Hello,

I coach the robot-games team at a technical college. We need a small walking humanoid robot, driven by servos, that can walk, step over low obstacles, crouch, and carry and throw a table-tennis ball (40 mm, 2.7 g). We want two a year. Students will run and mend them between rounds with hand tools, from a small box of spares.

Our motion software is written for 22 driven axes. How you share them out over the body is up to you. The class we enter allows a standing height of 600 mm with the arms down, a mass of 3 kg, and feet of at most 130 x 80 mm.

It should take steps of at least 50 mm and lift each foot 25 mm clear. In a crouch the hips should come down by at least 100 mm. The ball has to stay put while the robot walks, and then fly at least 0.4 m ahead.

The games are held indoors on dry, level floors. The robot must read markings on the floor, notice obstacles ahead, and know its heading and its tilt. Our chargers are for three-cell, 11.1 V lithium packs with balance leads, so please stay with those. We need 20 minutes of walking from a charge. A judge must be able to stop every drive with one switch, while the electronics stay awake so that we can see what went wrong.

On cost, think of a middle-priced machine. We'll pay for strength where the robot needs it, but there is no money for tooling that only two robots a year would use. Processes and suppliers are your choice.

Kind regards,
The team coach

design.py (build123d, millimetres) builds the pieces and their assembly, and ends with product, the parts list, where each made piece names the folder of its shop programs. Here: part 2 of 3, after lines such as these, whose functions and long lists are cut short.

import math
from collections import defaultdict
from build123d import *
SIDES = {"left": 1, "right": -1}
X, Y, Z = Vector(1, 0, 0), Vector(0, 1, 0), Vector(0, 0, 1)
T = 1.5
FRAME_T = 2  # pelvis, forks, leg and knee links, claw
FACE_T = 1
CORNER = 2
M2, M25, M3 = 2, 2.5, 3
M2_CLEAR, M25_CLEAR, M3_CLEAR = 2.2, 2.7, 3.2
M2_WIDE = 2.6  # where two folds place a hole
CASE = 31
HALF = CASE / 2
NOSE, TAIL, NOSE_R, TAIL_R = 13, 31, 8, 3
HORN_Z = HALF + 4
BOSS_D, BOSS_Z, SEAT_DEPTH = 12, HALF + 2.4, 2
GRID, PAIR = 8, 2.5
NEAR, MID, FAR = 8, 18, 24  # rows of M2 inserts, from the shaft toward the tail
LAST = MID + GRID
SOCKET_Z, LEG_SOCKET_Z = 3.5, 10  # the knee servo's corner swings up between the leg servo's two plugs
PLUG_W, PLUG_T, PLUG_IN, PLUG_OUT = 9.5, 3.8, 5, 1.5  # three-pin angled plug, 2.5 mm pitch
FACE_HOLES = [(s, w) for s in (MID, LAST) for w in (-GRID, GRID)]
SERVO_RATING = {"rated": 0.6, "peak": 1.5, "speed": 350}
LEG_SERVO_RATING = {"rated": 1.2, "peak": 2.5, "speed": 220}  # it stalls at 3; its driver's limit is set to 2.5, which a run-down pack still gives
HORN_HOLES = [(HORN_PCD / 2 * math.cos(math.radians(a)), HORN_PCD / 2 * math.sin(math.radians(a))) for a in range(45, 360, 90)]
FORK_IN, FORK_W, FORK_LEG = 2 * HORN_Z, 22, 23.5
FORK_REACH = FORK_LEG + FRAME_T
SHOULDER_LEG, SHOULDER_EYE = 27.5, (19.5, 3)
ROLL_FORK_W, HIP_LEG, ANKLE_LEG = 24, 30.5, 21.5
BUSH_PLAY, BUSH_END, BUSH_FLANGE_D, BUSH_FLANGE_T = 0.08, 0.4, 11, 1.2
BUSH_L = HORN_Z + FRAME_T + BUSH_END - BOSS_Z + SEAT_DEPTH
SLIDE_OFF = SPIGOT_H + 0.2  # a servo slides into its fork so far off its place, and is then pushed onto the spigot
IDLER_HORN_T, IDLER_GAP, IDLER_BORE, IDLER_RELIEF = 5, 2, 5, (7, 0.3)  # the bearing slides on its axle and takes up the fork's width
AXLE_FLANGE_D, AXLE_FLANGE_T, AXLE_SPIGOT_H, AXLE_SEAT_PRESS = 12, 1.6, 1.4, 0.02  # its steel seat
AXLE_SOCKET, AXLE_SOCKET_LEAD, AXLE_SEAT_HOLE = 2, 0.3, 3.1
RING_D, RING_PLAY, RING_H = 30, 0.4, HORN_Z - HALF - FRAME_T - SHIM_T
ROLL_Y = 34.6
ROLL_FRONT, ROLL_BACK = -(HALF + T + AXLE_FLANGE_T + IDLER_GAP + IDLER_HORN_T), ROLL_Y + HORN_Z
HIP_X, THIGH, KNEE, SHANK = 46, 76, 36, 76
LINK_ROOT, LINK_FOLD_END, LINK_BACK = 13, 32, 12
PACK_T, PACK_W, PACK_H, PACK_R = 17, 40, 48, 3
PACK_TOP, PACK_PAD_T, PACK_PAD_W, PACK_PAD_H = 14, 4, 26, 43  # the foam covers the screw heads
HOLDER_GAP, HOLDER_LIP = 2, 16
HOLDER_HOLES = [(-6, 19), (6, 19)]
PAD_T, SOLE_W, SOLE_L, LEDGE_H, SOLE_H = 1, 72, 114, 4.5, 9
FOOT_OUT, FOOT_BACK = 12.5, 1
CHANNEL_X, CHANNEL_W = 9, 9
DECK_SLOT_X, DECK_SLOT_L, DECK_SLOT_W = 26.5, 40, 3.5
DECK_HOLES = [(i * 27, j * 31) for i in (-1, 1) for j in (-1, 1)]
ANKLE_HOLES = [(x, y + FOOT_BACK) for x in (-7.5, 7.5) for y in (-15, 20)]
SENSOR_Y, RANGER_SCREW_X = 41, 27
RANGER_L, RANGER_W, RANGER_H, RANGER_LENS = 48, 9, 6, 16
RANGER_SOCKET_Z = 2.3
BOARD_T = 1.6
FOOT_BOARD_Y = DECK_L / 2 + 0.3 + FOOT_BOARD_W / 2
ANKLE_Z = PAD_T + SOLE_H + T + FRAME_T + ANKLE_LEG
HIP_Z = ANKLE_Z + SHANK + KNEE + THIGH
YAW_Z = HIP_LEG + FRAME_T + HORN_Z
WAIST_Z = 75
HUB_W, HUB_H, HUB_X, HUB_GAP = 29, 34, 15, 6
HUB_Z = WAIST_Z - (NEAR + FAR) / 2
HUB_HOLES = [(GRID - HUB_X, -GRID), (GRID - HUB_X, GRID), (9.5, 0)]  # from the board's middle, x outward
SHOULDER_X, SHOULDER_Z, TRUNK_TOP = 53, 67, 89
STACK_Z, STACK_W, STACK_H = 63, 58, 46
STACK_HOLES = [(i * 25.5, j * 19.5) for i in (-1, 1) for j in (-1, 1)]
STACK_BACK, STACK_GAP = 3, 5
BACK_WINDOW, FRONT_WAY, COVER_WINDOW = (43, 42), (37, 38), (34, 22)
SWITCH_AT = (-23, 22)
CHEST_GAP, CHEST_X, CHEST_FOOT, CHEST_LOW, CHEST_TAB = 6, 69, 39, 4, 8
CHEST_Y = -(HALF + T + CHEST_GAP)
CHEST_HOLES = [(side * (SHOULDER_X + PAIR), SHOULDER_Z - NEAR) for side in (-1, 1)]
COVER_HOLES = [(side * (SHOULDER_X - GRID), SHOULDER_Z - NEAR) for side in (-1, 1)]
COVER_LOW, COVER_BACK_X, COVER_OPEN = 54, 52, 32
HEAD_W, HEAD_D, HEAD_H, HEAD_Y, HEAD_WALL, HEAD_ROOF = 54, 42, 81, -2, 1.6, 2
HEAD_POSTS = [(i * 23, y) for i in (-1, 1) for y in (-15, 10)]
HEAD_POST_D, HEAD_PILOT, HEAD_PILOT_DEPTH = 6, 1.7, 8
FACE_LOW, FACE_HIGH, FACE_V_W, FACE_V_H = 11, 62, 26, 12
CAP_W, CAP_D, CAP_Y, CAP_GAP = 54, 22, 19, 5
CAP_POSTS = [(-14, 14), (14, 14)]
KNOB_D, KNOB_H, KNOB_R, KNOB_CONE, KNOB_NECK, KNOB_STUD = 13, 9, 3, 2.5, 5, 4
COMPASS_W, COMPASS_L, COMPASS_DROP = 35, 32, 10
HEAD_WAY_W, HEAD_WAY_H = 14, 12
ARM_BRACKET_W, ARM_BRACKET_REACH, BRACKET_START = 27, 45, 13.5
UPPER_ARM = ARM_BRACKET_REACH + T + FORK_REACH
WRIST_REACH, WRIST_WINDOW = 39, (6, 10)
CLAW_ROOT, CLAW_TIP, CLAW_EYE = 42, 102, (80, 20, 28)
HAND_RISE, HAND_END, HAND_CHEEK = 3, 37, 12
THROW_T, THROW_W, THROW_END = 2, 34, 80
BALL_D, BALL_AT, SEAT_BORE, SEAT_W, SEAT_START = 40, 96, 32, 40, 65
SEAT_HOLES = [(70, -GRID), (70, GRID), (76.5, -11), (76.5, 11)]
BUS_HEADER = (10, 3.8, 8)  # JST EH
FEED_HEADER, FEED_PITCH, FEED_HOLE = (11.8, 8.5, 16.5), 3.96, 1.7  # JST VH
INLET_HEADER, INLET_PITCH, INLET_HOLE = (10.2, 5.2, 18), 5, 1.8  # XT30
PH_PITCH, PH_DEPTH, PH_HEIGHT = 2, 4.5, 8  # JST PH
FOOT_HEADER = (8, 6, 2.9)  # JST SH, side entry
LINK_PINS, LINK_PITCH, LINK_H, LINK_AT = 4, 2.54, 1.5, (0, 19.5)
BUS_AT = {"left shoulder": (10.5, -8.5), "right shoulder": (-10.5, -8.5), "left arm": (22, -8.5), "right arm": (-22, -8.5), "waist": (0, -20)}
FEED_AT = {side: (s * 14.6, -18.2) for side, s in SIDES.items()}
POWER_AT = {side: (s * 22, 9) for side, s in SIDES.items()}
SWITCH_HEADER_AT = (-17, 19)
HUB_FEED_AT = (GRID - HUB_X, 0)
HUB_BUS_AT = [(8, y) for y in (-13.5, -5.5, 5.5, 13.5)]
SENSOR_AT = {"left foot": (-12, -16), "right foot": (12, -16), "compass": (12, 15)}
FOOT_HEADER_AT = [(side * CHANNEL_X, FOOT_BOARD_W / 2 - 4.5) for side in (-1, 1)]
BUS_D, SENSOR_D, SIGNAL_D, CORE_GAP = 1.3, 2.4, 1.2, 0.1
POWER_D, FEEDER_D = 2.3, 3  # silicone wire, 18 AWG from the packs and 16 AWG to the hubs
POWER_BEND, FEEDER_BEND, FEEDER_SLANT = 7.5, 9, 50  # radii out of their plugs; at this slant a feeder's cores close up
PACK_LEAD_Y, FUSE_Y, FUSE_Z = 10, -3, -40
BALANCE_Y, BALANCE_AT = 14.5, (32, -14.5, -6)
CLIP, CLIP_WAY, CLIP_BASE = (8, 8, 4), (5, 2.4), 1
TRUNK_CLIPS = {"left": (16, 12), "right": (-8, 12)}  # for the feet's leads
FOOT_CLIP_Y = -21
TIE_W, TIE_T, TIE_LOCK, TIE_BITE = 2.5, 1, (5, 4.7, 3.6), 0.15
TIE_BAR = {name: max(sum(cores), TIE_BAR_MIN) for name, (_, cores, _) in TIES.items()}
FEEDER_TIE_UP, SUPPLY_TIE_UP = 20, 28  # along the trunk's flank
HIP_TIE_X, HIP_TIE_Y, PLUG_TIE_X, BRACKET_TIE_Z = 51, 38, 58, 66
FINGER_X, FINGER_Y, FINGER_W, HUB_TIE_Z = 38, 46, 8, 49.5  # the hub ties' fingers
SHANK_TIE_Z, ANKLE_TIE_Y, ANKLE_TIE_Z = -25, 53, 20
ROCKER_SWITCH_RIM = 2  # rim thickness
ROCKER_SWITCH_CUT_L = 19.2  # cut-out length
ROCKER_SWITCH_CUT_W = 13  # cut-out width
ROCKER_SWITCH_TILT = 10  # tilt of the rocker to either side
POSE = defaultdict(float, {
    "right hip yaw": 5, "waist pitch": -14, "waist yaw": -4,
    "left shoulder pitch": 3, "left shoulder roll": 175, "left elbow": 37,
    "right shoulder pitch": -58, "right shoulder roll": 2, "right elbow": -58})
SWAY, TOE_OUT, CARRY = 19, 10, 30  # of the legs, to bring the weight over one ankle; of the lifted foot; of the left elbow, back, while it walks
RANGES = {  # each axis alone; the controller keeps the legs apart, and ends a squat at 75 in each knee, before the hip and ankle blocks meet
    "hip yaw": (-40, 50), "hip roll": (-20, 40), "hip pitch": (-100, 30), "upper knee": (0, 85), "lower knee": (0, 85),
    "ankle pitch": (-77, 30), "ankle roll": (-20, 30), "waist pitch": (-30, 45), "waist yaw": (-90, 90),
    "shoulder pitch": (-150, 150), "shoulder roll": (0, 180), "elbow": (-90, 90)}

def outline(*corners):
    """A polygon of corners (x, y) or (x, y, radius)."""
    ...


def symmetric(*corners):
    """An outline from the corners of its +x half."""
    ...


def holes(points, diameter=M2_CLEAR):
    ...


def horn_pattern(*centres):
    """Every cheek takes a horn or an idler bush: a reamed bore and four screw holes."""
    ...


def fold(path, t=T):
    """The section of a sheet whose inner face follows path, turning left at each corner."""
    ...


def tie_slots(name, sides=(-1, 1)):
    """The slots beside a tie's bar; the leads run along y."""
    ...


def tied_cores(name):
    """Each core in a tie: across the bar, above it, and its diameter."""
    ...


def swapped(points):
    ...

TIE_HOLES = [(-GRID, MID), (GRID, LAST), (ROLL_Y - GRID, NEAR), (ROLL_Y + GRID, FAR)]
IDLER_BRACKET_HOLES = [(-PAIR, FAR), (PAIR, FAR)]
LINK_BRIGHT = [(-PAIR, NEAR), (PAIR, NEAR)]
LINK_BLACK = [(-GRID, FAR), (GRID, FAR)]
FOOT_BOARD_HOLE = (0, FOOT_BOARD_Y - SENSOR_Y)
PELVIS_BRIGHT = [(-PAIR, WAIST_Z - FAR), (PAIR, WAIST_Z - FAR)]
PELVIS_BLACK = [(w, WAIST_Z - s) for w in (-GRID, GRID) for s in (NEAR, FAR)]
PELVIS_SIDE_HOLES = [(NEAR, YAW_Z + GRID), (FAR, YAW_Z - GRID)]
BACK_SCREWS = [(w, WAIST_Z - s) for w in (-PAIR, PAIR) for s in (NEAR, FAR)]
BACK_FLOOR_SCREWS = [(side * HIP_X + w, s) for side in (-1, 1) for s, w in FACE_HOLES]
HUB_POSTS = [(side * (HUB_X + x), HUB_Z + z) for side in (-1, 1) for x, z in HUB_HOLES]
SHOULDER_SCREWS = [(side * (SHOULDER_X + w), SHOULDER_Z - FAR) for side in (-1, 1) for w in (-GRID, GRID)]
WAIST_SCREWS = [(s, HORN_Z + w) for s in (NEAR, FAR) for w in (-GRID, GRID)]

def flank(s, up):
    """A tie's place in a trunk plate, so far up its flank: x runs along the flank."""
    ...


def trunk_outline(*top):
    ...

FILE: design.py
def make_trunk_back():
    with BuildPart() as plate:
        with BuildSketch():
            add(trunk_outline((COVER_OPEN + 4, TRUNK_TOP - 2, CORNER)))
            with Locations((0, STACK_Z)):
                RectangleRounded(*BACK_WINDOW, 3, mode=Mode.SUBTRACT)
            add(holes(COVER_HOLES), mode=Mode.SUBTRACT)
            add(holes([(x, z + STACK_Z) for x, z in STACK_HOLES], M25_CLEAR), mode=Mode.SUBTRACT)
            with Locations(SWITCH_AT):
                Rectangle(ROCKER_SWITCH_CUT_W, ROCKER_SWITCH_CUT_L, mode=Mode.SUBTRACT)
            with Locations(flank(1, SUPPLY_TIE_UP)):
                add(tie_slots("Supply tie"), mode=Mode.SUBTRACT)
        extrude(amount=T)
    return plate.part


def make_chest_plate():
    """Its top is tucked behind the shoulder cover; a tab at its foot bears on the trunk."""
    top, tab_z = SHOULDER_Z - NEAR + 5, CHEST_LOW - T
    with BuildPart() as plate:
        with BuildSketch(Plane.XZ.offset(-CHEST_Y)):
            add(symmetric((CHEST_FOOT, CHEST_LOW, CORNER), (CHEST_X, COVER_LOW, 1), (CHEST_X, top, CORNER)))
            add(holes(CHEST_HOLES), mode=Mode.SUBTRACT)
        extrude(amount=T)
        extrude(Plane.YZ * fold([(CHEST_Y, CHEST_LOW + T), (CHEST_Y, tab_z), (CHEST_Y + CHEST_GAP, tab_z)]), amount=CHEST_TAB / 2, both=True)
    return plate.part


def make_shoulder_cover():
    front, back = CHEST_Y - T, HALF + T
    with BuildPart() as cover:
        extrude(Plane.YZ * fold([(back, COVER_LOW), (back, TRUNK_TOP), (front, TRUNK_TOP), (front, COVER_LOW)]), amount=CHEST_X, both=True)
        extrude(symmetric((CHEST_X, front - T), (CHEST_X, front + 2 * T), (COVER_BACK_X, back - 2 * T), (COVER_BACK_X, back + T)), amount=TRUNK_TOP + T, mode=Mode.INTERSECT)
        extrude(symmetric((COVER_OPEN, back - 2 * T, 1), (COVER_OPEN, back + 2 * T)), amount=TRUNK_TOP + T, mode=Mode.SUBTRACT)  # opens the logic board
        fillet([e for e in cover.edges().filter_by(Axis.Y).group_by(Axis.Z)[0]], 1)
        extrude(Plane.XZ.offset(-front) * holes(CHEST_HOLES), amount=T, mode=Mode.SUBTRACT)
        extrude(Plane.XZ.offset(-back) * holes(COVER_HOLES, M2_WIDE), amount=-T, mode=Mode.SUBTRACT)
        with BuildSketch(Plane.XY.offset(TRUNK_TOP)):
            with Locations((0, HEAD_Y)):
                add(holes(HEAD_POSTS, 2.4))
                RectangleRounded(*COVER_WINDOW, 3)  # under the head, for lightness
        extrude(amount=T, mode=Mode.SUBTRACT)
    return cover.part


def make_logic_board():
    with BuildPart() as board:
        with BuildSketch():
            RectangleRounded(STACK_W, STACK_H, CORNER)
            add(holes(STACK_HOLES, M25_CLEAR), mode=Mode.SUBTRACT)
        extrude(amount=BOARD_T)
    return board.part


def make_power_board():
    with BuildPart() as board:
        add(make_logic_board())
        with BuildSketch():  # the pins of the packs' inlets and of the feeders' headers
            for middles, pins, pitch, hole in ((POWER_AT, 2, INLET_PITCH, INLET_HOLE), (FEED_AT, 3, FEED_PITCH, FEED_HOLE)):
                with Locations(*middles.values()), GridLocations(pitch, 0, pins, 1):
                    Circle(hole / 2)
        extrude(amount=BOARD_T, mode=Mode.SUBTRACT)
    return board.part


# Head

def make_head_box():
    with BuildPart() as head:
        with BuildSketch():
            RectangleRounded(HEAD_W, HEAD_D, 1.5)
        extrude(amount=HEAD_H)
        chamfer(head.edges().group_by(Axis.Z)[-1], 0.4)
        with BuildSketch():
            RectangleRounded(HEAD_W - 2 * HEAD_WALL, HEAD_D - 2 * HEAD_WALL, 0.5)
            with Locations(*[(x + math.copysign(HEAD_POST_D / 2, x), y) for x, y in HEAD_POSTS]):  # screw ribs on the side walls
                SlotCenterToCenter(HEAD_POST_D, HEAD_POST_D, mode=Mode.SUBTRACT)
        extrude(amount=HEAD_H - HEAD_ROOF, mode=Mode.SUBTRACT)
        extrude(Plane.XZ.offset(-HEAD_D / 2) * symmetric((HEAD_WAY_W / 2, 0), (HEAD_WAY_W / 2, HEAD_WAY_H, 3)), amount=HEAD_WALL, mode=Mode.SUBTRACT)  # way for the compass lead
        extrude(holes(HEAD_POSTS, HEAD_PILOT), amount=HEAD_PILOT_DEPTH, mode=Mode.SUBTRACT)
        extrude(Plane.XY.offset(HEAD_H) * holes(CAP_POSTS, M25_CLEAR + 0.2), amount=-HEAD_ROOF, mode=Mode.SUBTRACT)
    return head.part


def make_face_plate():
    w, d = HEAD_W / 2 + 0.3, HEAD_D / 2  # 0.3 of foam tape at each side
    with BuildPart() as face:
        extrude(Plane.XY.offset(FACE_LOW) * fold([(-w, d - 1), (-w, -d), (w, -d), (w, d - 1)], FACE_T), amount=FACE_HIGH - FACE_LOW)
        extrude(Plane.XZ.offset(d) * symmetric((0, FACE_HIGH - FACE_V_H), (FACE_V_W / 2, FACE_HIGH)), amount=FACE_T, mode=Mode.SUBTRACT)
    return face.part


def make_compass_cap():
    with BuildPart() as cap:
        with BuildSketch():
            with Locations((0, CAP_Y)):
                RectangleRounded(CAP_W, CAP_D, CORNER)
            add(holes(CAP_POSTS, M25_CLEAR), mode=Mode.SUBTRACT)
        extrude(amount=FACE_T)
    return cap.part


def make_cap_knob():
    r = KNOB_D / 2
    with BuildPart() as knob:
        extrude(holes([(0, 0)], M25), amount=-KNOB_STUD)  # M2.5
        with BuildSketch(Plane.XZ):
            add(outline((0, 0), (KNOB_NECK / 2, 0), (r, KNOB_CONE), (r, KNOB_H, KNOB_R), (0, KNOB_H)))
        revolve(axis=Axis.Z)
    return knob.part


# Arms

def make_arm_bracket():
    """Straddles the shoulder servo's tail, with room for its plugs; z runs from the servo's axis toward the elbow."""
    with BuildPart() as bracket:
        extrude(Plane.YZ * fold([(HALF, BRACKET_START), (HALF, ARM_BRACKET_REACH), (-HALF, ARM_BRACKET_REACH), (-HALF, BRACKET_START)]), amount=ARM_BRACKET_W / 2, both=True)
        fillet(bracket.edges().filter_by(Axis.Y).group_by(Axis.Z)[0], CORNER)
        extrude(Plane.XZ * holes([(-GRID, LAST), (GRID, LAST)]), amount=CASE, both=True, mode=Mode.SUBTRACT)
        extrude(Plane.XY.offset(ARM_BRACKET_REACH) * horn_pattern((0, 0)), amount=T, mode=Mode.SUBTRACT)
    return bracket.part


WRIST_HOLES = [(-GRID, LAST), (GRID, LAST)]


def make_wrist_cap():
    with BuildPart() as cap:
        extrude(Plane.YZ * fold([(HALF, BRACKET_START), (HALF, WRIST_REACH), (-HALF, WRIST_REACH), (-HALF, BRACKET_START)]), amount=HALF, both=True)
        fillet(cap.edges().filter_by(Axis.Y).group_by(Axis.Z)[0], CORNER)
        extrude(Plane.XZ * holes(WRIST_HOLES), amount=CASE, both=True, mode=Mode.SUBTRACT)
        with BuildSketch(Plane.XY.offset(WRIST_REACH)):
            with Locations((0, -7)):
                RectangleRounded(*WRIST_WINDOW[::-1], 1)
        extrude(amount=T, mode=Mode.SUBTRACT)
    return cap.part


def make_claw():
    """y runs from the elbow to the fingers, +x is the thumb's side."""
    with BuildPart() as claw:
        with BuildSketch():
            add(outline((-HALF, MID + 2, CORNER), (HALF, MID + 2, CORNER), (HALF, CLAW_ROOT), (HALF + 2, CLAW_TIP - 8, 0.8), (10, CLAW_TIP - 12, 1), (10, CLAW_TIP, 0.8), (4, CLAW_TIP - 4, 1), (1, CLAW_TIP + 4, 0.8), (-3, CLAW_TIP - 3, 1), (-7, CLAW_TIP + 2, 0.8), (-10, CLAW_TIP - 5, 1), (-HALF, CLAW_TIP - 2, 0.8)))
            with Locations((0, CLAW_EYE[0])):
                Ellipse(CLAW_EYE[1] / 2, CLAW_EYE[2] / 2, mode=Mode.SUBTRACT)
            add(holes(WRIST_HOLES), mode=Mode.SUBTRACT)
        extrude(amount=FRAME_T)
    return claw.part


THROW_HOLES = [(s, w) for s in (BRACKET_START + 4, HAND_END - 4) for w in (-GRID, GRID)]


def make_hand_bracket():
    """Straddles the elbow servo, with room for the nuts under its web; x runs from the elbow to the ball."""
    middle = -HAND_RISE - HALF
    with BuildPart() as bracket:
        extrude(Plane.YZ.offset(BRACKET_START) * fold([(HALF, middle - HAND_CHEEK), (HALF, 0), (-HALF, 0), (-HALF, middle - HAND_CHEEK)]), amount=HAND_END - BRACKET_START)
        fillet(bracket.edges().filter_by(Axis.Y).group_by(Axis.Z)[0], CORNER)
        extrude(Plane.XZ * holes([(s, middle + w) for w, s in WRIST_HOLES]), amount=CASE, both=True, mode=Mode.SUBTRACT)
        extrude(holes(THROW_HOLES), amount=T, mode=Mode.SUBTRACT)
    return bracket.part


def make_throwing_plate():
    """x runs from the elbow to the ball."""
    with BuildPart() as plate:
        with BuildSketch():
            with Locations(((BRACKET_START + THROW_END) / 2, 0)):
                RectangleRounded(THROW_END - BRACKET_START, THROW_W, CORNER)
            add(holes(THROW_HOLES + SEAT_HOLES), mode=Mode.SUBTRACT)
        extrude(amount=THROW_T)
    return plate.part


def make_ball_seat():
    w = SEAT_W / 2
    with BuildPart() as seat:
        with BuildSketch():
            add(outline((SEAT_START, 9 - w, 4), (SEAT_START + 9, -w, 4), (BALL_AT, -w), (BALL_AT, w), (SEAT_START + 9, w, 4), (SEAT_START, w - 9, 4)))
            with Locations((BALL_AT, 0)):
                Circle(w)
                Circle(SEAT_BORE / 2, mode=Mode.SUBTRACT)
            add(holes(SEAT_HOLES), mode=Mode.SUBTRACT)
        extrude(amount=THROW_T)
    return seat.part


# Where each copy stands, what it moves with, and the order of assembly

places, bodies = defaultdict(list), defaultdict(list, pelvis=[])
joints, drives, joins, sockets = [], [], [], {}
BOTH = (-1, 1)
frames = {"pelvis": Pos(0, 0, HIP_Z)}


def other_side(side):
    return next(name for name in SIDES if name != side)


def point(frame, at=(0, 0, 0)):
    return [round(v, 4) for v in (frame * Pos(at)).position]


def way(frame, direction=Z):
    return [round(v, 6) for v in (frame * Pos(direction)).position - frame.position]


def facing(frame, at, normal, x=None):
    """A place in frame whose z is normal."""
    return frame * Plane(at, x_dir=x if x is not None else Y if abs(normal.X) > 0.5 else X, z_dir=normal).location


def put(piece, body, place):
    places[piece].append(place)
    bodies[body].append(f"{piece}-{len(places[piece])}")
    return bodies[body][-1]


def step(copies, frame, direction=Z, travel=40):
    return {"put": [copies] if isinstance(copies, str) else copies, "from": way(frame, direction), "travel": travel}


def fit(piece, body, frame, points=((0, 0),), z=0, travel=15):
    """Copies that stand on frame's plane and come in along its z."""
    return step([put(piece, body, frame * Pos(*p, z)) for p in points], frame, travel=travel)


def hinge(name, on, moves, at, axis):
    """Adds a driven axis and the frame of the link that it moves."""
    low, high = RANGES[name.removeprefix("left ").removeprefix("right ")]
    joints.append({"name": name, "type": "hinge", "on": on, "moves": moves, "at": point(frames[on], at), "axis": way(frames[on], axis), "range": [low - POSE[name], high - POSE[name]]})
    frames[moves] = frames[on] * Location(at, axis, POSE[name])
    return frames[moves]


def onto_spigot(copies, frame, direction, aside):
    """A servo and its fork slide together along direction, a little aside, and are then pushed home on the horn's spigot. aside is not in frame."""
    return {"put": [copies], "path": [[SLIDE_OFF * v for v in aside], [40 * v for v in way(frame, direction)]]}


def servo(joint, case_body, case, horn_body, horn, used=(-1,), leg=False, inward=False):
    """The servo of a joint: its two copies, and the step that plugs in its leads. used: its sockets, -1 toward the boss and 1 toward the horn."""
    kind, rating, socket_z = ("Leg servo", LEG_SERVO_RATING, LEG_SOCKET_Z) if leg else ("Servo", SERVO_RATING, SOCKET_Z)
    copies = [put(f"{kind} case", case_body, case), put(f"{kind} horn", horn_body, horn)]
    drives.append({"joint": joint, "by": copies, **rating})
    plugged = [put("Bus plug", case_body, facing(case, (TAIL, 0, n * socket_z), X)) for n in used]
    joins.extend([plug, copies[0], "press"] for plug in plugged)  # pushed in and pulled out by hand, held by its contacts
    leaves = -1 if inward else 1
    sockets[joint] = [(case_body, facing(case, (TAIL + PLUG_OUT / 2, 0, n * (socket_z + leaves * PLUG_T / 2)), n * leaves * Z, Y)) for n in used]
    name = f"{joint} servo"
    return name, {"group": name, "steps": [{"put": copies}, step(plugged, case, X, 10)]}


def horn_screws(body, horn):
    return fit("Screw M2x5", body, horn, HORN_HOLES, HORN_Z + FRAME_T)


def thrust_bearing(case_body, horn_body, case):
    """Shim and ring go over a yaw horn, onto the plate under its servo."""
    return [fit("Shim ring", case_body, case, z=HALF + FRAME_T), fit("Thrust ring", horn_body, case, z=HORN_Z - RING_H)]


def idler(body, case):
    """It goes in before the horn screws, so that they find the fork in line."""
    seat = facing(case, (0, 0, SEAT_DEPTH - BOSS_Z), -Z)
    return [fit("Idler bush", body, seat), fit("Screw M3x12", body, seat, z=BUSH_L + BUSH_FLANGE_T)]


def group(name, *steps):
    """Groups that the steps hold are built first."""
    flat = [s for item in steps for s in (item if isinstance(item, list) else [item])]
    return {"group": name, "steps": flat}


def two_axis_block(side, level, body, pitch_body, roll_body, tail):
    """Pitch servo in front, roll servo behind, tails toward the knee. Gives the group, and the steps that fix the cheeks, ready the roll fork and fix it."""
    s, frame = SIDES[side], frames[body]
    pitch_case, pitch_horn = (facing(Location(frame.position, frames[b].orientation), (0, 0, 0), s * X, tail) for b in (body, pitch_body))
    roll_case, roll_horn = (facing(frames[b], (0, ROLL_Y, 0), Y, tail) for b in (body, roll_body))
    pitch, pitch_group = servo(f"{side} {level} pitch", body, pitch_case, pitch_body, pitch_horn, leg=True, inward=True)
    roll, roll_group = servo(f"{side} {level} roll", body, roll_case, roll_body, roll_horn, BOTH, leg=True)
    out = X * tail.Z
    near, far = facing(frame, out * HALF, out, Y), facing(frame, -out * (HALF + T), out, Y)
    front = facing(frame, (0, -HALF, 0), -Y, out)
    turning = facing(frames[roll_body], (0, ROLL_FRONT + IDLER_HORN_T, 0), -Y)
    wheel, rings = put("Idler horn", roll_body, turning), [put("Bearing inner ring", body, front * Pos(0, 0, T + AXLE_FLANGE_T + IDLER_GAP)), put("Bearing outer ring", roll_body, turning)]
    bracket, seat = put("Idler bracket", body, front), put("Axle seat", body, front * Pos(0, 0, T))
    joins.extend([[rings[1], wheel, "press"], [seat, bracket, "press"]])
    steps = [pitch_group, {"put": [f"@{pitch}"]}, fit("Block pilot", body, facing(frame, (0, HALF, 0), Y)), roll_group, step(f"@{roll}", frame, Y),
             fit("Tie plate", body, near), fit("Low screw M2x6", body, near, TIE_HOLES, T),
             step(put("Tie plate", body, far), frame, -out), step([put("Low screw M2x6", body, facing(far, (*p, 0), -Z)) for p in TIE_HOLES], frame, -out, 15),
             group(f"{side} {level} bracket", {"put": [bracket]}, step(seat, front, travel=10)), step(f"@{side} {level} bracket", front, travel=15),
             fit("Bright screw M2x6", body, front, IDLER_BRACKET_HOLES, T)]
    cheeks = [*idler(body, pitch_case), horn_screws(pitch_body, pitch_horn)]
    ready = [group(f"{side} {level} idler", {"put": [wheel]}, step(rings, turning, -Z, 10)), step(f"@{side} {level} idler", turning, -Z, 15),
             fit("Screw M2x6", roll_body, turning, HORN_HOLES, IDLER_HORN_T + FRAME_T)]
    fork = [fit("Shoulder screw", body, front, z=T + AXLE_FLANGE_T - AXLE_SOCKET, travel=25), horn_screws(roll_body, roll_horn)]
    return group(f"{side} {level} block", steps), cheeks, ready, fork


def knee_half(side, joint, body, link, horn_frame, extras=()):
    """A leg link on its knee servo. Gives the group, and the steps that fix the knee link to it."""
    s, tail = SIDES[side], Z if body.endswith("thigh") else -Z
    origin = link * (Rot(0, 0, 0) if tail == Z else Rot(0, 180, 0))
    case, horn = facing(origin, (0, 0, 0), s * X, tail), facing(horn_frame, (0, 0, 0), s * X, tail)
    name, unit = servo(joint, body, case, f"{side} knee", horn, BOTH if tail == Z else (-1,), leg=True)
    web = facing(link, (0, -HALF - FRAME_T, 0), -Y)
    steps = [{"put": [put("Leg link", body, link)]}, *extras, unit, step(f"@{name}", link, Y),
             fit("Bright screw M2x6", body, web, LINK_BRIGHT), fit("Screw M2x6", body, web, LINK_BLACK)]
    return group(body, steps), [*idler(body, case), horn_screws(f"{side} knee", horn)]


def pack_on(side, body):
    """The steps that screw the holder to the shank, and those that strap the pack into it."""
    s, frame = SIDES[side], frames[body]
    cheek, inside = (facing(frame, (s * x, 0, 0), n * s * X) for x, n in ((HORN_Z + FRAME_T, 1), (HORN_Z, -1)))
    points = lambda sign: [(y, -sign * s * z) for y, z in HOLDER_HOLES]
    holder = frame * Pos(s * (HORN_Z + FRAME_T + HOLDER_GAP + T), 0, -PACK_TOP - PACK_H) * Rot(0, 0, 90 - 90 * s)
    cells = holder * Pos(PACK_PAD_T + PACK_T / 2, 0, 0)
    clip, pad = put("Pack holder", body, holder), put("Pack pad", body, facing(holder, (0, 0, PACK_PAD_H / 2 + PACK_R), X))
    pack, strap = put("Pack", body, cells), put("Strap", body, cells)
    joins.extend([[pad, clip, "glue"], [strap, pack, "tie"], [strap, clip, "tie"]])  # the strap shuts by hook and loop
    sockets[f"{side} pack"] = [(body, cells * Pos(0, -s * PACK_LEAD_Y, PACK_H)), (body, cells * Pos(0, -s * BALANCE_Y, PACK_H) * Rot(0, 0, 90))]
    screwed = [fit("Spacer", body, cheek, points(1)), step(clip, cheek), fit("Screw M2x8", body, cheek, points(1), HOLDER_GAP + T), fit("Nut M2", body, inside, points(-1), travel=5), step(pad, cheek)]
    return screwed, [step(pack, cheek), {"put": [strap], "in_place": "wound"}]


def cable_clip(name, body, plate, place):
    clip = put("Cable clip", body, place)
    joins.append([clip, plate, "glue"])
    sockets[f"{name} clip"] = body, place
    return step(clip, place, travel=10)


def tie(side, name, body, at, normal, across, *held):
    """The step that draws a tie round these copies; at, normal and across are the left side's."""
    s = SIDES[side]
    place = facing(frames[body], *(Vector(s * x, y, z) for x, y, z in (at, normal, across)))
    strap = put(name, body, place)
    joins.extend([strap, copy, "tie"] for copy in held)
    sockets[f"{side} {name}"] = body, place
    return {"put": [strap], "in_place": "wound"}


def first_of(piece, body, skip=0):
    return [copy for copy in bodies[body] if copy.startswith(piece)][skip]


def flank_tie(side, name, up, y, plate):
    spot = flank(1, up)
    x, z, _ = way(spot, X)
    return tie(side, name, "trunk", (spot.position.X, y, spot.position.Y), -Y, (x, 0, z), plate)


def foot(side, idler_horn):
    s, body = SIDES[side], f"{side} foot"
    frame = frames[body]
    floor = frame * Pos(s * FOOT_OUT, FOOT_BACK, -ANKLE_Z)
    deck, ledge = floor * Pos(0, 0, PAD_T + SOLE_H), floor * Pos(0, 0, PAD_T + LEDGE_H)
    frames[f"{side} ledge"] = ledge
    sole, pad = put("Sole", body, floor * Pos(0, 0, PAD_T)), put("Sole pad", body, floor)
    joins.append([pad, sole, "glue"])
    nuts = [put("Nut M2", body, facing(frame, (*p, -ANKLE_LEG - FRAME_T - T), -Z)) for p in ANKLE_HOLES]
    plate = put("Foot plate", body, deck)
    top = group(f"{side} foot top", {"put": [plate]}, fit("Ankle fork", body, frame), fit("Screw M2x6", body, frame, ANKLE_HOLES, -ANKLE_LEG), step(nuts, frame, -Z, 5), idler_horn,
                cable_clip(body, body, plate, facing(deck, (s * CHANNEL_X, FOOT_CLIP_Y, 0), -Z, -X)))
    steps = [{"put": [pad]}, step(sole, frame)]
    if side == "left":
        steps += [fit("Infrared ranger", body, ledge, [(0, -SENSOR_Y)]), fit("Screw M2x6", body, ledge, [(x, -SENSOR_Y) for x in (-RANGER_SCREW_X, RANGER_SCREW_X)], BOARD_T)]
    else:
        for turn in (0, 180):
            place = ledge * Rot(0, 0, turn) * Pos(0, -FOOT_BOARD_Y, 0)
            name, steps_of = board_with("Foot board", body, place, [("Foot header", p) for p in FOOT_HEADER_AT])
            steps += [steps_of, step(f"@{name}", frame), fit("Screw M2x6", body, place, [FOOT_BOARD_HOLE], BOARD_T)]
    return group(body, steps, top, step(f"@{side} foot top", frame), fit("Screw M2x8", body, deck, DECK_HOLES, T))


def board_with(piece, body, place, headers, underside=None):
    board = put(piece, body, place)
    on_top = [put(name, body, place * Pos(*at, BOARD_T)) for name, at in headers]
    below = [put(underside, body, facing(place, (*LINK_AT, 0), -Z))] if underside else []
    joins.extend([copy, board, "solder"] for copy in on_top + below)
    name = f"{board} fitted".lower()
    return name, group(name, {"put": [board]}, step(on_top, place, Z, 10), [step(below, place, -Z, 10)] if below else [])


def leg(side):
    """Gives the steps that hang the yaw servo in the pelvis, those that put the leg on it, and those that strap the pack on."""
    s = SIDES[side]
    fork, hip, thigh, knee, shank, ankle, sole = (f"{side} {n}" for n in ("hip fork", "hip", "thigh", "knee", "shank", "ankle", "foot"))
    hinge(f"{side} hip yaw", "pelvis", fork, (s * HIP_X, 0, 0), s * Z)
    hinge(f"{side} hip roll", fork, hip, (0, 0, 0), -s * Y)
    joints[-1]["after"] = {f"{other_side(side)} hip roll": SWAY}  # the last 4 degrees inward need the other leg swayed out
    hinge(f"{side} hip pitch", hip, thigh, (0, 0, 0), X)
    hinge(f"{side} upper knee", thigh, knee, (0, 0, -THIGH), X)
    hinge(f"{side} lower knee", knee, shank, (0, 0, -KNEE), X)
    hinge(f"{side} ankle pitch", shank, ankle, (0, 0, -SHANK), X)
    hinge(f"{side} ankle roll", ankle, sole, (0, 0, 0), s * Y)
    pelvis, frame = frames["pelvis"], frames[fork]
    case, horn = facing(pelvis, (s * HIP_X, 0, YAW_Z), -Z, Y), facing(frame, (0, 0, YAW_Z), -Z, Y)
    name, unit = servo(f"{side} hip yaw", "pelvis", case, fork, horn)
    bracket = [step(put("Plug bracket", "pelvis", pelvis), pelvis, X, 15)] if side == "left" else []
    screw, grip = ("Screw M2x8", FRAME_T + T) if bracket else ("Screw M2x6", FRAME_T)
    wall = [put(screw, "pelvis", facing(pelvis, (s * (HIP_X + HALF + grip), *p), s * X)) for p in PELVIS_SIDE_HOLES]
    hung = [unit, step(f"@{name}", pelvis, -Z), fit("Screw M2x6", "pelvis", pelvis * Pos(s * HIP_X, 0, 0), swapped(FACE_HOLES), YAW_Z + HALF + FRAME_T), *bracket, step(wall, pelvis, s * X, 15)]
    forked = [*thrust_bearing("pelvis", fork, case), step(put("Hip fork", fork, frame), frame, -Z), horn_screws(fork, horn)]
    hip_block, hip_cheeks, hip_idler, hip_fork = two_axis_block(side, "hip", hip, thigh, fork, -Z)
    ankle_block, ankle_cheeks, ankle_idler, ankle_fork = two_axis_block(side, "ankle", ankle, shank, sole, Z)
    holder, pack = pack_on(side, shank)
    thigh_group, upper = knee_half(side, f"{side} upper knee", thigh, frames[thigh] * Pos(0, 0, -THIGH), frames[knee])
    shank_group, lower = knee_half(side, f"{side} lower knee", shank, frames[shank] * Rot(0, 180, 0), frames[knee] * Pos(0, 0, -KNEE), holder)
    outward, inward, ahead = way(frame, s * X), way(frame, -s * X), way(frame, -Y)
    whole = group(f"{side} leg", foot(side, ankle_idler), {"put": [f"@{sole}"]}, ankle_block, onto_spigot(f"@{side} ankle block", frame, Z, ahead), ankle_fork,
                  shank_group, onto_spigot(f"@{shank}", frame, Z, outward), ankle_cheeks,
                  onto_spigot(put("Knee link", knee, frames[knee] * Pos(0, 0, -KNEE / 2)), frame, Z, outward), lower, thigh_group, onto_spigot(f"@{thigh}", frame, Z, inward), upper,
                  hip_block, onto_spigot(f"@{side} hip block", frame, Z, inward), hip_cheeks)
    return hung, [*forked, *hip_idler, whole, onto_spigot(f"@{side} leg", frame, -Z, ahead), *hip_fork], pack

def pelvis_back():
    """The steps that close the pelvis from below, over the yaw horns, and stand a hub board for each leg on it."""
    pelvis = frames["pelvis"]
    behind = lambda piece, points, y: step([put(piece, "pelvis", facing(pelvis, (x, y, z), Y)) for x, z in points], pelvis, Y, 15)
    inner, outer = [p for p in HUB_POSTS if abs(p[0]) < HALF], [p for p in HUB_POSTS if abs(p[0]) > HALF]
    steps = [group("pelvis back", {"put": [put("Pelvis back", "pelvis", pelvis)]}, behind("Hub standoff", outer, HALF + FRAME_T), fit("Nut M2", "pelvis", facing(pelvis, (0, HALF, 0), -Y), outer, travel=5)),
             step("@pelvis back", pelvis, -Z), step([put("Low screw M2x6", "pelvis", facing(pelvis, (*p, YAW_Z - HALF - FRAME_T), -Z)) for p in BACK_FLOOR_SCREWS], pelvis, -Z, 15),
             behind("Screw M2x6", BACK_SCREWS, HALF + FRAME_T), behind("Hub standoff", inner, HALF + FRAME_T)]
    for side, s in SIDES.items():
        place = frames[f"{side} hub"] = facing(pelvis, (s * HUB_X, HALF + FRAME_T + HUB_GAP, HUB_Z), Y, s * X)
        name, fitted = board_with("Hub board", "pelvis", place, [("Feed header", HUB_FEED_AT), *(("Bus header", at) for at in HUB_BUS_AT)])
        steps += [fitted, step(f"@{name}", pelvis, Y), fit("Screw M2x5", "pelvis", place, HUB_HOLES, BOARD_T)]
    return steps


def arm(side):
    """Gives the shoulder servo, and the steps that put the arm on its horn."""
    s = SIDES[side]
    shoulder, upper, fore = (f"{side} {n}" for n in ("shoulder", "upper arm", "forearm"))
    hinge(f"{side} shoulder pitch", "trunk", shoulder, (s * SHOULDER_X, 0, SHOULDER_Z), X)
    hinge(f"{side} shoulder roll", shoulder, upper, (s * (HORN_Z + FRAME_T + SHOULDER_LEG), 0, 0), -s * Y)
    hinge(f"{side} elbow", upper, fore, (0, 0, -UPPER_ARM), X)
    pitch_horn = facing(frames[shoulder], (0, 0, 0), s * X, -Z)
    pitch = servo(f"{side} shoulder pitch", "trunk", facing(frames["trunk"], (s * SHOULDER_X, 0, SHOULDER_Z), s * X, -Z), shoulder, pitch_horn)
    roll_at = frames[shoulder] * Pos(s * (HORN_Z + FRAME_T + SHOULDER_LEG), 0, 0)
    roll_case, roll_horn = facing(frames[upper], (0, 0, 0), -Y, -Z), facing(roll_at, (0, 0, 0), -Y, s * X)  # the servo is in mid-travel with the arm straight out, at roll 90
    roll, roll_unit = servo(f"{side} shoulder roll", upper, roll_case, shoulder, roll_horn, BOTH)
    elbow_at = frames[upper] * Pos(0, 0, -UPPER_ARM)
    elbow_case, elbow_horn = facing(frames[fore], (0, 0, 0), -s * X, -Z), facing(elbow_at, (0, 0, 0), -s * X, -Z)
    elbow, elbow_unit = servo(f"{side} elbow", fore, elbow_case, upper, elbow_horn)
    along = facing(frames[upper], (0, 0, 0), -Z)
    nuts = [put("Nut M2", upper, facing(along, (*p, ARM_BRACKET_REACH), -Z)) for p in HORN_HOLES]
    link = group(f"{side} arm link", {"put": [put("Arm bracket", upper, along)]}, fit("Elbow fork", upper, along, z=UPPER_ARM), fit("Screw M2x6", upper, along, HORN_HOLES, UPPER_ARM - FORK_LEG), step(nuts, along, -Z, 5))
    sides = [fit("Screw M2x6", upper, facing(along, (0, n * (HALF + T), 0), n * Y, -n * X), WRIST_HOLES) for n in (-1, 1)]
    hand = throwing_hand(fore) if side == "left" else claw_hand(fore)
    whole = group(f"{side} arm", roll_unit, {"put": [f"@{roll}"]}, link, step(f"@{side} arm link", along), sides,
                  group(fore, elbow_unit, {"put": [f"@{elbow}"]}, hand), onto_spigot(f"@{fore}", along, Z, way(elbow_horn, -Z)), idler(fore, elbow_case), horn_screws(upper, elbow_horn))
    fork = put("Shoulder fork", shoulder, facing(roll_at, (0, 0, 0), s * X))
    return pitch, [step(fork, pitch_horn), horn_screws(shoulder, pitch_horn), whole, onto_spigot(f"@{side} arm", pitch_horn, Z, way(roll_horn, -Z)), *idler(upper, roll_case), horn_screws(shoulder, roll_horn)]


def throwing_hand(body):
    web = facing(frames[body], (0, -HALF - HAND_RISE, 0), -Y, -Z)
    top = frames["throwing plate"] = web * Pos(0, 0, T)
    nuts = lambda under, points: step([put("Nut M2", body, facing(under, (*p, 0), -Z)) for p in points], top, -Z, 5)
    hand = group("throwing hand", {"put": [put("Hand bracket", body, web)]}, fit("Throwing plate", body, top), fit("Screw M2x6", body, top, THROW_HOLES, THROW_T), nuts(web, THROW_HOLES),
                 fit("Ball seat", body, top, z=THROW_T), fit("Screw M2x6", body, top, SEAT_HOLES, 2 * THROW_T), nuts(top, SEAT_HOLES))
    return [hand, step("@throwing hand", top), *(fit("Screw M2x6", body, facing(frames[body], (n * (HALF + T), 0, 0), n * X, -n * Y), WRIST_HOLES) for n in (-1, 1))]


def claw_hand(body):
    along = facing(frames[body], (0, 0, 0), -Z, -Y)
    inner, outer = (facing(frames[body], (n * (HALF + T), 0, 0), n * X, -n * Y) for n in (1, -1))
    claw = put("Claw", body, facing(frames[body], (-HALF - T - FRAME_T, 0, 0), X, -Y))
    return [fit("Wrist cap", body, along), fit("Screw M2x6", body, inner, WRIST_HOLES), step(claw, outer), fit("Screw M2x8", body, outer, WRIST_HOLES, FRAME_T)]


def head():
    """The head on the shoulder cover."""
    frame = frames["trunk"] * Pos(0, HEAD_Y, TRUNK_TOP + T)
    roof, under = frame * Pos(0, 0, HEAD_H), facing(frame, (0, 0, HEAD_H - HEAD_ROOF), -Z, -X)
    box, face = put("Head box", "trunk", frame), put("Face plate", "trunk", frame)
    joins.append([face, box, "glue"])
    compass = frames["compass"] = roof * Pos(0, 0, -HEAD_ROOF - COMPASS_DROP)
    screws = [put("Tapping screw", "trunk", facing(frame, (*p, -T), -Z)) for p in HEAD_POSTS]
    return group("head", {"put": [box]}, step(face, frame, -Y, 50), fit("Cap standoff", "trunk", roof, CAP_POSTS), fit("Compass standoff", "trunk", under, CAP_POSTS, travel=80),
                 step(put("Compass", "trunk", compass), frame, -Z, 80), fit("Screw M2_5x6", "trunk", under, CAP_POSTS, COMPASS_DROP + BOARD_T, 80),
                 fit("Compass cap", "trunk", roof, z=CAP_GAP), fit("Screw M2_5x4", "trunk", roof, CAP_POSTS[:1], CAP_GAP + FACE_T), fit("Cap knob", "trunk", roof, CAP_POSTS[1:], CAP_GAP + FACE_T),
                 step(put("Shoulder cover", "trunk", frames["trunk"]), frame, -Z), step(screws, frame, -Z, 15))


def upper_body():
    waist = hinge("waist pitch", "pelvis", "waist", (0, 0, WAIST_Z), X)
    trunk = hinge("waist yaw", "waist", "trunk", (0, 0, FORK_REACH), Z)
    pitch_case, pitch_horn = facing(frames["pelvis"], (0, 0, WAIST_Z), X, -Z), facing(waist, (0, 0, 0), X, -Z)
    yaw_case, yaw_horn = facing(trunk, (0, 0, HORN_Z), -Z, X), facing(waist, (0, 0, FORK_REACH + HORN_Z), -Z, X)
    pitch, pitch_unit = servo("waist pitch", "pelvis", pitch_case, "waist", pitch_horn, (1,))
    yaw, yaw_unit = servo("waist yaw", "trunk", yaw_case, "waist", yaw_horn, BOTH)
    (left, left_arm), (right, right_arm) = arm("left"), arm("right")
    ahead = lambda y, z=0: facing(trunk, (0, y, z), -Y)
    behind = lambda piece, points, y: step([put(piece, "trunk", facing(trunk, (x, y, z), Y)) for x, z in points], trunk, Y, 15)
    stack = [(x, z + STACK_Z) for x, z in STACK_HOLES]
    logic_y = HALF - STACK_BACK - BOARD_T
    logic = frames["logic board"] = facing(trunk, (0, logic_y, STACK_Z), Y, -X)
    power = frames["power board"] = ahead(logic_y - STACK_GAP, STACK_Z)
    logic_name, logic_group = board_with("Logic board", "trunk", logic, [("Compass header" if n == "compass" else "Sensor header", at) for n, at in SENSOR_AT.items()], "Link socket")
    sockets_on_power = [(piece, at) for piece, spots in (("Bus header", BUS_AT), ("Feed header", FEED_AT), ("Inlet header", POWER_AT)) for at in spots.values()]
    power_name, power_group = board_with("Power board", "trunk", power, [*sockets_on_power, ("Switch header", SWITCH_HEADER_AT)], "Link header")
    back, front = put("Trunk back", "trunk", ahead(HALF + T)), put("Trunk front", "trunk", ahead(-HALF))
    panel = frames["switch"] = facing(trunk, (SWITCH_AT[0], HALF + T, SWITCH_AT[1]), Y, Z)
    switch = [put("Switch housing", "trunk", panel), put("Switch rocker", "switch rocker", panel)]
    joints.append({"name": "stop switch", "type": "hinge", "on": "trunk", "moves": "switch rocker", "at": point(panel, (0, 0, ROCKER_SWITCH_RIM / 2)), "axis": way(panel, Y), "range": [-2 * ROCKER_SWITCH_TILT, 0], "holds_by": switch})
    joins.append([switch[0], back, "snap"])
    clips = [cable_clip(name, "trunk", back, facing(trunk, (x, HALF + T, z), Y, -X)) for name, (x, z) in TRUNK_CLIPS.items()]
    return group(
        "upper body", {"put": [back]}, step(switch, panel), clips, fit("Board standoff", "trunk", ahead(HALF), stack), behind("Screw M2_5x16", stack, HALF + T),
        logic_group, step(f"@{logic_name}", trunk, -Y), fit("Stack standoff", "trunk", ahead(logic_y), stack),
        power_group, step(f"@{power_name}", trunk, -Y), fit("Nut M2_5", "trunk", power, STACK_HOLES, BOARD_T),
        *[[unit, step(f"@{name}", trunk, -Y)] for name, unit in (left, right, (yaw, yaw_unit))], behind("Screw M2x6", SHOULDER_SCREWS + WAIST_SCREWS, HALF + T),
        step(front, trunk, -Y, 15), fit("Screw M2x6", "trunk", ahead(-HALF - T), SHOULDER_SCREWS + WAIST_SCREWS),
        flank_tie("left", "Supply tie", SUPPLY_TIE_UP, HALF, back), [flank_tie(side, "Feeder tie", FEEDER_TIE_UP, -HALF - T, front) for side in SIDES], fit("Chest standoff", "trunk", ahead(-HALF - T), CHEST_HOLES),
        step(put("Chest plate", "trunk", trunk), trunk, -Y), head(), step("@head", trunk, Z, 50),
        fit("Bright screw M2x6", "trunk", ahead(CHEST_Y - 2 * T), CHEST_HOLES), behind("Screw M2x8", COVER_HOLES, HALF + 2 * T),
        fit("Thrust plate", "trunk", yaw_case, z=HALF), fit("Low screw M2x6", "trunk", yaw_case, FACE_HOLES, HALF + FRAME_T), thrust_bearing("trunk", "waist", yaw_case),
        step(put("Waist fork", "waist", waist), waist, -Z), horn_screws("waist", yaw_horn),
        pitch_unit, onto_spigot(f"@{pitch}", waist, -Z, way(pitch_horn, -Z)), idler("pelvis", pitch_case), horn_screws("waist", pitch_horn), left_arm, right_arm)


def assemble():
    pelvis = frames["pelvis"]
    first = {"put": [put("Pelvis", "pelvis", pelvis)]}
    hung, legs, packs = zip(*(leg(side) for side in SIDES))
    front = facing(pelvis, (0, -HALF - FRAME_T, 0), -Y)
    top = [upper_body(), step("@upper body", pelvis, Y, 80), fit("Screw M2x6", "pelvis", front, PELVIS_BLACK), fit("Bright screw M2x6", "pelvis", front, PELVIS_BRIGHT),
           fit("Screw M3x8", "pelvis", front, [(0, WAIST_Z)]), *pelvis_back()]
    ball = fit("Ball", "left forearm", frames["throwing plate"], [(BALL_AT, 0)], 2 * THROW_T + math.sqrt(BALL_D ** 2 - SEAT_BORE ** 2) / 2, 30)
    joins.append(["Ball-1", "Ball seat-1", "rests"])
    return [first, *(s for part in (*hung, top, *legs, *packs, harness()) for s in part), ball]


# Cables. An end is (body, place), with z pointing out of its plug; a point on the way is (body, position, heading).

cables = []
BALANCE_CORES = ["black plastic", "#c8b428 plastic", "#d0701c plastic", "#b02a20 plastic"]
BUS_CORES, BUS_FLAT, PAIR_CORES, BLACK = ["#4a2a1c plastic", "#b02a20 plastic", "#d0701c plastic"], ["#6e2a1c plastic"], ["#7a1414 rubber", "black rubber"], ["black rubber"]


# Points on the way from one plug or tie to the next, by the body whose frame they stand in; those without a side are the left's, and mirrored for the right
WAYS = {
    "feeder, chest": {"trunk": [(27.5, -20.5, 29.5)]},
    "left feeder, waist": {"trunk": [(58, -19, 7.5)], "pelvis": [(68.5, -6, 100.5), (74, -3.5, 83), (66.5, -1.5, 73.5), (51.5, 2.5, 73), (42.5, 20, 83.5), (49, 40, 84), (55, 47.5, 71), (52, 49.5, 54.5)]},
    "right feeder, waist": {"trunk": [(-46.5, -17.5, 13.5), (-50.5, -13, 10.5), (-52.5, -0.5, 9), (-40, 15, 7.5), (-26.5, 29, 0)], "pelvis": [(-12, 52, 91), (-13.5, 61, 85), (-22.5, 63.5, 79), (-44, 51, 77), (-53, 49.5, 65), (-50, 49.5, 53)]},
    "feeder, hub": {"pelvis": [(21.5, 50.5, 46.5)]},
    "yaw lead": {"pelvis": [(26.5, 42, 72), (34, 44, 71), (42.5, 36.5, 67), (45, 33, 63)]},
    "hip lead": {"pelvis": [(22.5, 42, 43), (21.5, 50.5, 37.5), (19, 69, 13)], "hip": [(-24, 72.5, -17), (-5.5, 61, -30.5)]},
    "knee lead, hub": {"pelvis": [(27, 44, 57), (39.5, 43, 40.5)]},
    "knee lead, hip": {"pelvis": [(66, 41.5, 37), (73, 30.5, 36), (67.5, 10, 30)], "hip": [(23, 11, 17)], "thigh": [(22.5, 31.5, 7.5), (22, 39.5, -6), (22.5, 31.5, -19.5), (23, 15.5, -27.5)]},
    "knee lead, thigh": {"thigh": [(23, 12, -44.5), (29, 19, -52), (22.5, 24.5, -53), (16.5, 19.5, -49)]},
    "ankle lead, hub": {"pelvis": [(25, 39.5, 50.5), (31.5, 39.5, 44), (41, 34, 39)]},
    "ankle lead, hip": {"pelvis": [(62, 32, 38), (69, 20.5, 36.5), (68, 1, 30)], "hip": [(23.5, 4, 13)], "thigh": [(23, 26, 3), (22.5, 33, -6), (23.5, 26.5, -14.5), (23, 11, -24)]},
    "ankle lead, knee": {"thigh": [(26.5, 10, -60)], "knee": [(28, 25.5, -16)], "shank": [(22.5, 18, -8.5)]},
    "ankle lead, ankle": {"shank": [(20, 17, -38), (19.5, 17, -54.5)], "ankle": [(19.5, 18.5, -1.5), (19.5, 29.5, -9.5), (19.5, 39, 3), (18.5, 44, 16.5)]},
    "ankle lead, plug": {"ankle": [(16.5, 63.5, 21.5), (8, 67, 27.5), (1, 57.5, 31.5)]},
    "foot lead, ankle": {"shank": [(37.5, 42.5, -84.5), (27.5, 54, -64.5), (21, 37, -46.5), (20.5, 22.5, -35.5)]},
    "foot lead, knee": {"shank": [(22, 20.5, -11.5)], "knee": [(28, 28.5, -17.5)], "thigh": [(24.5, 12.5, -59)]},
    "foot lead, hip": {"thigh": [(24.5, 13, -25.5), (24, 29, -17), (23.5, 36, -6), (24, 29, 5.5)], "hip": [(25, 7, 15)], "pelvis": [(70.5, 7, 31), (72.5, 28.5, 38.5), (63, 39, 38.5)]},
    "left foot lead, waist": {"pelvis": [(38.5, 41, 38.5), (17.5, 45, 39), (4, 59.5, 47), (4, 67, 66.5), (11, 53.5, 85)], "trunk": [(14.5, 24.5, -2)]},
    "right foot lead, waist": {"pelvis": [(-35.5, 41.5, 38.5), (-18.5, 45.5, 38.5), (-4, 60, 46), (-2.5, 68, 67), (-6.5, 55, 82)], "trunk": [(-9, 25, -5)]},
    "left foot lead, trunk": {"trunk": [(16, 21.5, 23), (15, 30, 35), (13, 28, 43.5)]},
    "right foot lead, trunk": {"trunk": [(-7.5, 22, 26), (-10, 29, 37.5), (-11.5, 27, 44)]},
    "left shoulder lead": {"trunk": [(14.5, -12, 53), (23, -14, 46), (31.5, -8, 37), (39, -2.5, 35)]},
    "right shoulder lead": {"trunk": [(-15, -11, 53), (-25, -11, 47.5), (-31.5, -6.5, 39.5), (-38.5, -2, 34.5)]},
    "left arm lead": {"trunk": [(25, -11, 51), (32.5, -7.5, 41.5), (39, 0, 34), (46.5, 3.5, 31)]},
    "right arm lead": {"trunk": [(-27.5, -10, 53.5), (-35, -5.5, 50), (-34.5, 4.5, 39.5), (-41, 7.5, 32)]},
    "left pack pair, hip": {"thigh": [(27.5, -13, -12.5), (30.5, -17, 14.5)], "pelvis": [(78.5, 1.5, 27.5), (76, 16, 38.5)]},
    "right pack pair, hip": {"thigh": [(-23.5, -4.5, -18.5), (-26, -9, 3.5)], "pelvis": [(-64.5, -6.5, 30), (-67.5, 0.5, 47), (-69, 16.5, 53), (-70, 28, 46), (-63.5, 35, 41)]},
    "pack pair, corner": {"pelvis": [(63.5, 34.5, 41.5), (68, 24.5, 51)]},
    "left pack pair, plug": {"pelvis": [(67, 13.5, 71.5), (73, 11.5, 82.5), (71, 11, 88.5)]},
    "right pack pair, plug": {"pelvis": [(67, 18.5, 71.5), (73, 20.5, 82.5), (71, 21, 88.5)]},
    "left supply, trunk": {"trunk": [(32, -14.5, 55.5), (32.5, -0.5, 48.5), (32.5, 8.5, 41), (35.5, 13, 33.5)]},
    "right supply, trunk": {"trunk": [(3, -21, 59), (24, -19.5, 52.5), (33, -11, 49.5), (34, 1, 44), (35.5, 9.5, 34.5)]},
    "left supply, waist": {"trunk": [(61, 18, 26.5), (63, 29, 29), (50, 37.5, 28.5)], "pelvis": [(40.5, 47.5, 110), (33.5, 41.5, 98.5), (31, 31.5, 92), (34, 17, 92)]},
    "right supply, waist": {"trunk": [(45.5, 13, 4), (39, 22, -2.5)], "pelvis": [(34.5, 44, 86.5), (21.5, 42.5, 80), (18, 27.5, 82.5), (31.5, 20, 88.5)]},
    "waist yaw lead": {"trunk": [(3.5, -11, 41), (13.5, -13, 39), (28, -8, 39), (32.5, -3, 34)]},
    "waist pitch lead": {"trunk": [(33, 8, 2.5), (28, 24, 0)], "pelvis": [(15, 31.5, 85), (19.5, 15.5, 74.5), (25, 8.5, 68), (27, 2.5, 56.5), (18.5, 0, 44)]},
    "switch lead 1": {"trunk": [(-22, -10.5, 80), (-30, -11.5, 71.5), (-30, -11.5, 52), (-26, -13.5, 38), (-23.5, -11.5, 27)]},
    "switch lead 2": {"trunk": [(-21, -12.5, 81), (-30.5, -14.5, 71.5), (-28, -13.5, 51.5), (-25, -13, 40), (-23.5, -10, 32.5)]},
}


def via(body, s, *points, frame=None):
    """Points (x, y, z) or (x, y, z, heading) in the body's frame; s = -1 mirrors them for the right side."""
    frame = frame or frames[body]
    return [(body, Vector(point(frame, (s * x, y, z))), Vector(way(frame, (s * to[0][0], *to[0][1:]))).normalized() if to else None) for x, y, z, *to in points]


def way_of(name, side="left"):
    s, runs = (1, WAYS[f"{side} {name}"]) if f"{side} {name}" in WAYS else (SIDES[side], WAYS[name])
    return [stop for body, points in runs.items() for stop in via(body if body in frames else f"{side} {body}", s, *points)]


def lead(d, cores, start, points, end, pitches=(None, None)):
    """One cable for each core, side by side. A point without a heading takes it from its neighbours; one in a tie or plug has the step from core to core."""
    first, final = (Vector(way(place, X)) * (pitch or d + CORE_GAP) for (_, place), pitch in zip((start, end), pitches))
    stops = [(start[0], start[1].position, Vector(way(start[1])), first), *points, (end[0], end[1].position, -Vector(way(end[1])), final)]
    across, before, rows, last = first.normalized(), stops[0][2], [], 0
    for k, (body, at, heading, *flat) in enumerate(stops):
        heading = heading or ((at - stops[k - 1][1]).normalized() + (stops[k + 1][1] - at).normalized()).normalized()
        across, before = across - (before + heading) * (across.dot(heading) / (1.0001 + before.dot(heading))), heading  # turned along without twist
        rows.append([body, at, heading, across * (d + CORE_GAP)])
        if flat:  # the cores lie flat here; the twist is shared out before it
            level = (flat[0] - heading * flat[0].dot(heading)).normalized()
            twist = (across.get_signed_angle(level, heading) + 90) % 180 - 90
            for n, row in enumerate(rows[last + 1:], 1):
                row[3] = row[3].rotate(Axis((0, 0, 0), row[2]), twist * n / (k - last))
            sign = math.copysign(1, rows[k][3].dot(level))
            rows[k][3], across, last = flat[0] * sign, level * sign, k
    for k, finish in enumerate(cores):
        shift = k - (len(cores) - 1) / 2
        cables.append({"d": d, "finish": finish, "through": [[body, point(Pos(at + apart * shift)), way(Pos(), heading)] for body, at, heading, apart in rows]})


def turned(end, pitch, radius, angle):
    """A quarter turn out of a board's plug, toward angle on the board; each core turns alike."""
    body, place = end
    out, aside = Vector(way(place)), Vector(way(place * Rot(0, 0, angle), X))
    return [(body, place.position + (out * math.sin(a) + aside * (1 - math.cos(a))) * radius, out * math.cos(a) + aside * math.sin(a), Vector(way(place, X)) * pitch) for a in map(math.radians, (30, 60, 90))]


def through_tie(side, name, toward, *numbers):
    """The way of the cores with these numbers; toward is 1 along the left tie's y, and -1 against it."""
    body, place = sockets[f"{side} {name}"]
    x, z, d = (sum(values) / len(numbers) for values in zip(*(tied_cores(name)[n] for n in numbers)))
    ahead = toward * SIDES[side]
    return [(*stop, Vector(way(place, X)) * d) for stop in via(body, 1, *[(x, end * ahead * TIE_W / 2, z, (0, ahead, 0)) for end in (-1, 1)], frame=place)]


def through_clip(name):
    body, place = sockets[f"{name} clip"]
    return via(body, 1, *[(0, end * CLIP[1] / 2, CLIP_BASE + CLIP_WAY[1] / 2, (0, 1, 0)) for end in (-1, 1)], frame=place)


def header(board, at, height):
    return "trunk", frames[board] * Pos(*at, BOARD_T + height)


def bus_header(chain):
    return header("power board", BUS_AT[chain], BUS_HEADER[2])


def hub_header(side, at, height):
    return "pelvis", frames[f"{side} hub"] * Pos(*at, BOARD_T + height)


def leg_bus(side):
    s, plug = SIDES[side], lambda axis, k=0: sockets[f"{side} {axis}"][k]
    on = lambda body, *points: via(f"{side} {body}", s, *points)
    feed, hub = header("power board", FEED_AT[side], FEED_HEADER[2]), hub_header(side, HUB_FEED_AT, FEED_HEADER[2])
    into_hub = [(body, at, -heading, apart) for body, at, heading, apart in reversed(turned(hub, FEED_PITCH, FEEDER_BEND, s * FEEDER_SLANT))]
    lead(FEEDER_D, BUS_CORES[::-s], feed, turned(feed, FEED_PITCH, FEEDER_BEND, s * (90 - FEEDER_SLANT) - 90) + way_of("feeder, chest", side) + through_tie(side, "Feeder tie", -1, 0, 1, 2)
         + way_of("feeder, waist", side) + through_tie(side, "Hub tie", 1, 0, 1, 2) + way_of("feeder, hub", side) + into_hub, hub, (FEED_PITCH, FEED_PITCH))
    hip, ankle, knee, yaw = (hub_header(side, at, BUS_HEADER[2]) for at in HUB_BUS_AT[::-s])
    lead(BUS_D, BUS_FLAT, yaw, way_of("yaw lead", side), plug("hip yaw"))
    lead(BUS_D, BUS_FLAT, hip, way_of("hip lead", side), plug("hip roll", 1))
    for level, t in (("hip", -1), ("ankle", 1)):  # the ankle's lead is the hip's, upside down
        lead(BUS_D, BUS_FLAT, plug(f"{level} roll"), on(level, (0, 12, t * 32.2, (0, -1, 0))), plug(f"{level} pitch"))
    # The knees' leads drop between case and cheek, out of the way of the roll servos
    gap = (HALF + HORN_Z) / 2
    lead(BUS_D, BLACK, knee, way_of("knee lead, hub", side) + through_tie(side, "Hip tie", -1, 4) + way_of("knee lead, hip", side) + through_tie(side, "Thigh tie", -1, 2)
         + way_of("knee lead, thigh", side) + on("thigh", (gap, 8, -48, (0, -3, 2)), (17, 2.5, -44)), plug("upper knee", 1))
    lead(BUS_D, BUS_FLAT, plug("upper knee"), on("thigh", (-17, 2.5, -44.5), (-gap, 8, -48, (0, 3, -2)), (-gap, 17, -60)) + on("knee", (-16, 26, -KNEE / 2, (0, 0, -1)))
         + on("shank", (-gap, 17, -16), (-gap, 8, -28, (0, -3, -2)), (-16.5, 2, -31.5)), plug("lower knee"))
    lead(BUS_D, BLACK, ankle, way_of("ankle lead, hub", side) + through_tie(side, "Hip tie", -1, 0) + way_of("ankle lead, hip", side) + through_tie(side, "Thigh tie", -1, 0)
         + way_of("ankle lead, knee", side) + through_tie(side, "Shank tie", 1, 0) + way_of("ankle lead, ankle", side) + through_tie(side, "Ankle tie", -1, 0)
         + way_of("ankle lead, plug", side), plug("ankle roll", 1))


def arm_bus(side):
    s, plug = SIDES[side], lambda axis, k=0: sockets[f"{side} {axis}"][k]
    lead(BUS_D, BLACK, bus_header(f"{side} shoulder"), way_of("shoulder lead", side), plug("shoulder pitch"))
    lead(BUS_D, BLACK, bus_header(f"{side} arm"), way_of("arm lead", side) + via("trunk", s, (60, 10, 30), (60, 30, 32), (50, 48, 50), (70, 46, 64))
         + via(f"{side} upper arm", s, (8, 32, -14), (20, 21, -29), (8, 12.5, -33, (-1, 0, 0))), plug("shoulder roll"))
    slack = {"left": [(-14, 24, -40), (2, 46, -50)], "right": [(-17.5, 15.5, -51.5), (-6, 19, -74), (2, 7, -93)]}
    lead(BUS_D, BLACK, plug("shoulder roll", 1), via(f"{side} upper arm", s, (-7, -12, -33, (-1, 0, 0)), (-17, 2, -36), *slack[side])
         + via(f"{side} forearm", s, (9, 18, -30), (12.5, 11, -33.5, (0, -1, 0))), plug("elbow"))


def foot_lead(side):
    s, ledge, body = SIDES[side], frames[f"{side} ledge"], f"{side} foot"
    mouth = lambda x, end: (body, facing(ledge, (x, end * (FOOT_BOARD_Y - FOOT_HEADER_AT[0][1] - FOOT_HEADER[1] / 2), BOARD_T + FOOT_HEADER[2] / 2), -end * Y))
    if side == "right":
        lead(SENSOR_D, BLACK, mouth(CHANNEL_X, -1), [], mouth(CHANNEL_X, 1))
    start = mouth(-CHANNEL_X, -1) if side == "right" else (body, facing(ledge, (CHANNEL_X, RANGER_W / 2 + FOOT_HEADER[1] - SENSOR_Y, RANGER_SOCKET_Z), Y))
    lead(SENSOR_D, BLACK, start,
         through_clip(body) + via(body, s, (DECK_SLOT_X, 5, 1.5, (0, 1, 0)), (DECK_SLOT_X, 16, 8, (0, 1, 1)), frame=ledge)
         + way_of("foot lead, ankle", side) + through_tie(side, "Shank tie", -1, 1) + way_of("foot lead, knee", side) + through_tie(side, "Thigh tie", 1, 1)
         + way_of("foot lead, hip", side) + through_tie(side, "Hip tie", 1, 3) + way_of("foot lead, waist", side) + through_clip(side) + way_of("foot lead, trunk", side),
         header("logic board", SENSOR_AT[f"{side} foot"], PH_HEIGHT))


def in_line(piece, body, size, at, heading, across=None):
    """A plug in the run of a lead: the step that adds it, and its two ends."""
    place = facing(frames[body], at, Vector(heading).normalized(), across or Y.cross(Vector(heading)).normalized())
    return step(put(piece, body, place), frames[body], -Y, 15), (body, place * Rot(180, 0, 0)), (body, place * Pos(0, 0, size[2]))


def leg_ties(side):
    """The steps that tie a leg's feeder and leads, from the pelvis down to the ankle."""
    thigh, shank, ankle = (f"{side} {n}" for n in ("thigh", "shank", "ankle"))
    return [tie(side, "Hub tie", "pelvis", (FINGER_X, FINGER_Y + FRAME_T, HUB_TIE_Z), Y, -Z, "Pelvis back-1"),
            tie(side, "Hip tie", "pelvis", (HIP_TIE_X, HIP_TIE_Y, YAW_Z - HALF), Z, Y, "Pelvis back-1"),
            tie(side, "Thigh tie", thigh, (HORN_Z + FRAME_T, LINK_BACK - TIE_BAR["Thigh tie"] / 2, FUSE_Z), X, Y, first_of("Leg link", thigh)),
            tie(side, "Shank tie", shank, (HORN_Z + FRAME_T + HOLDER_GAP, (PACK_W - TIE_BAR["Shank tie"]) / 2, SHANK_TIE_Z), -X, Y, first_of("Pack holder", shank)),
            tie(side, "Ankle tie", ankle, (HALF + T, ANKLE_TIE_Y, ANKLE_TIE_Z), X, Z, first_of("Tie plate", ankle, side == "right"))]
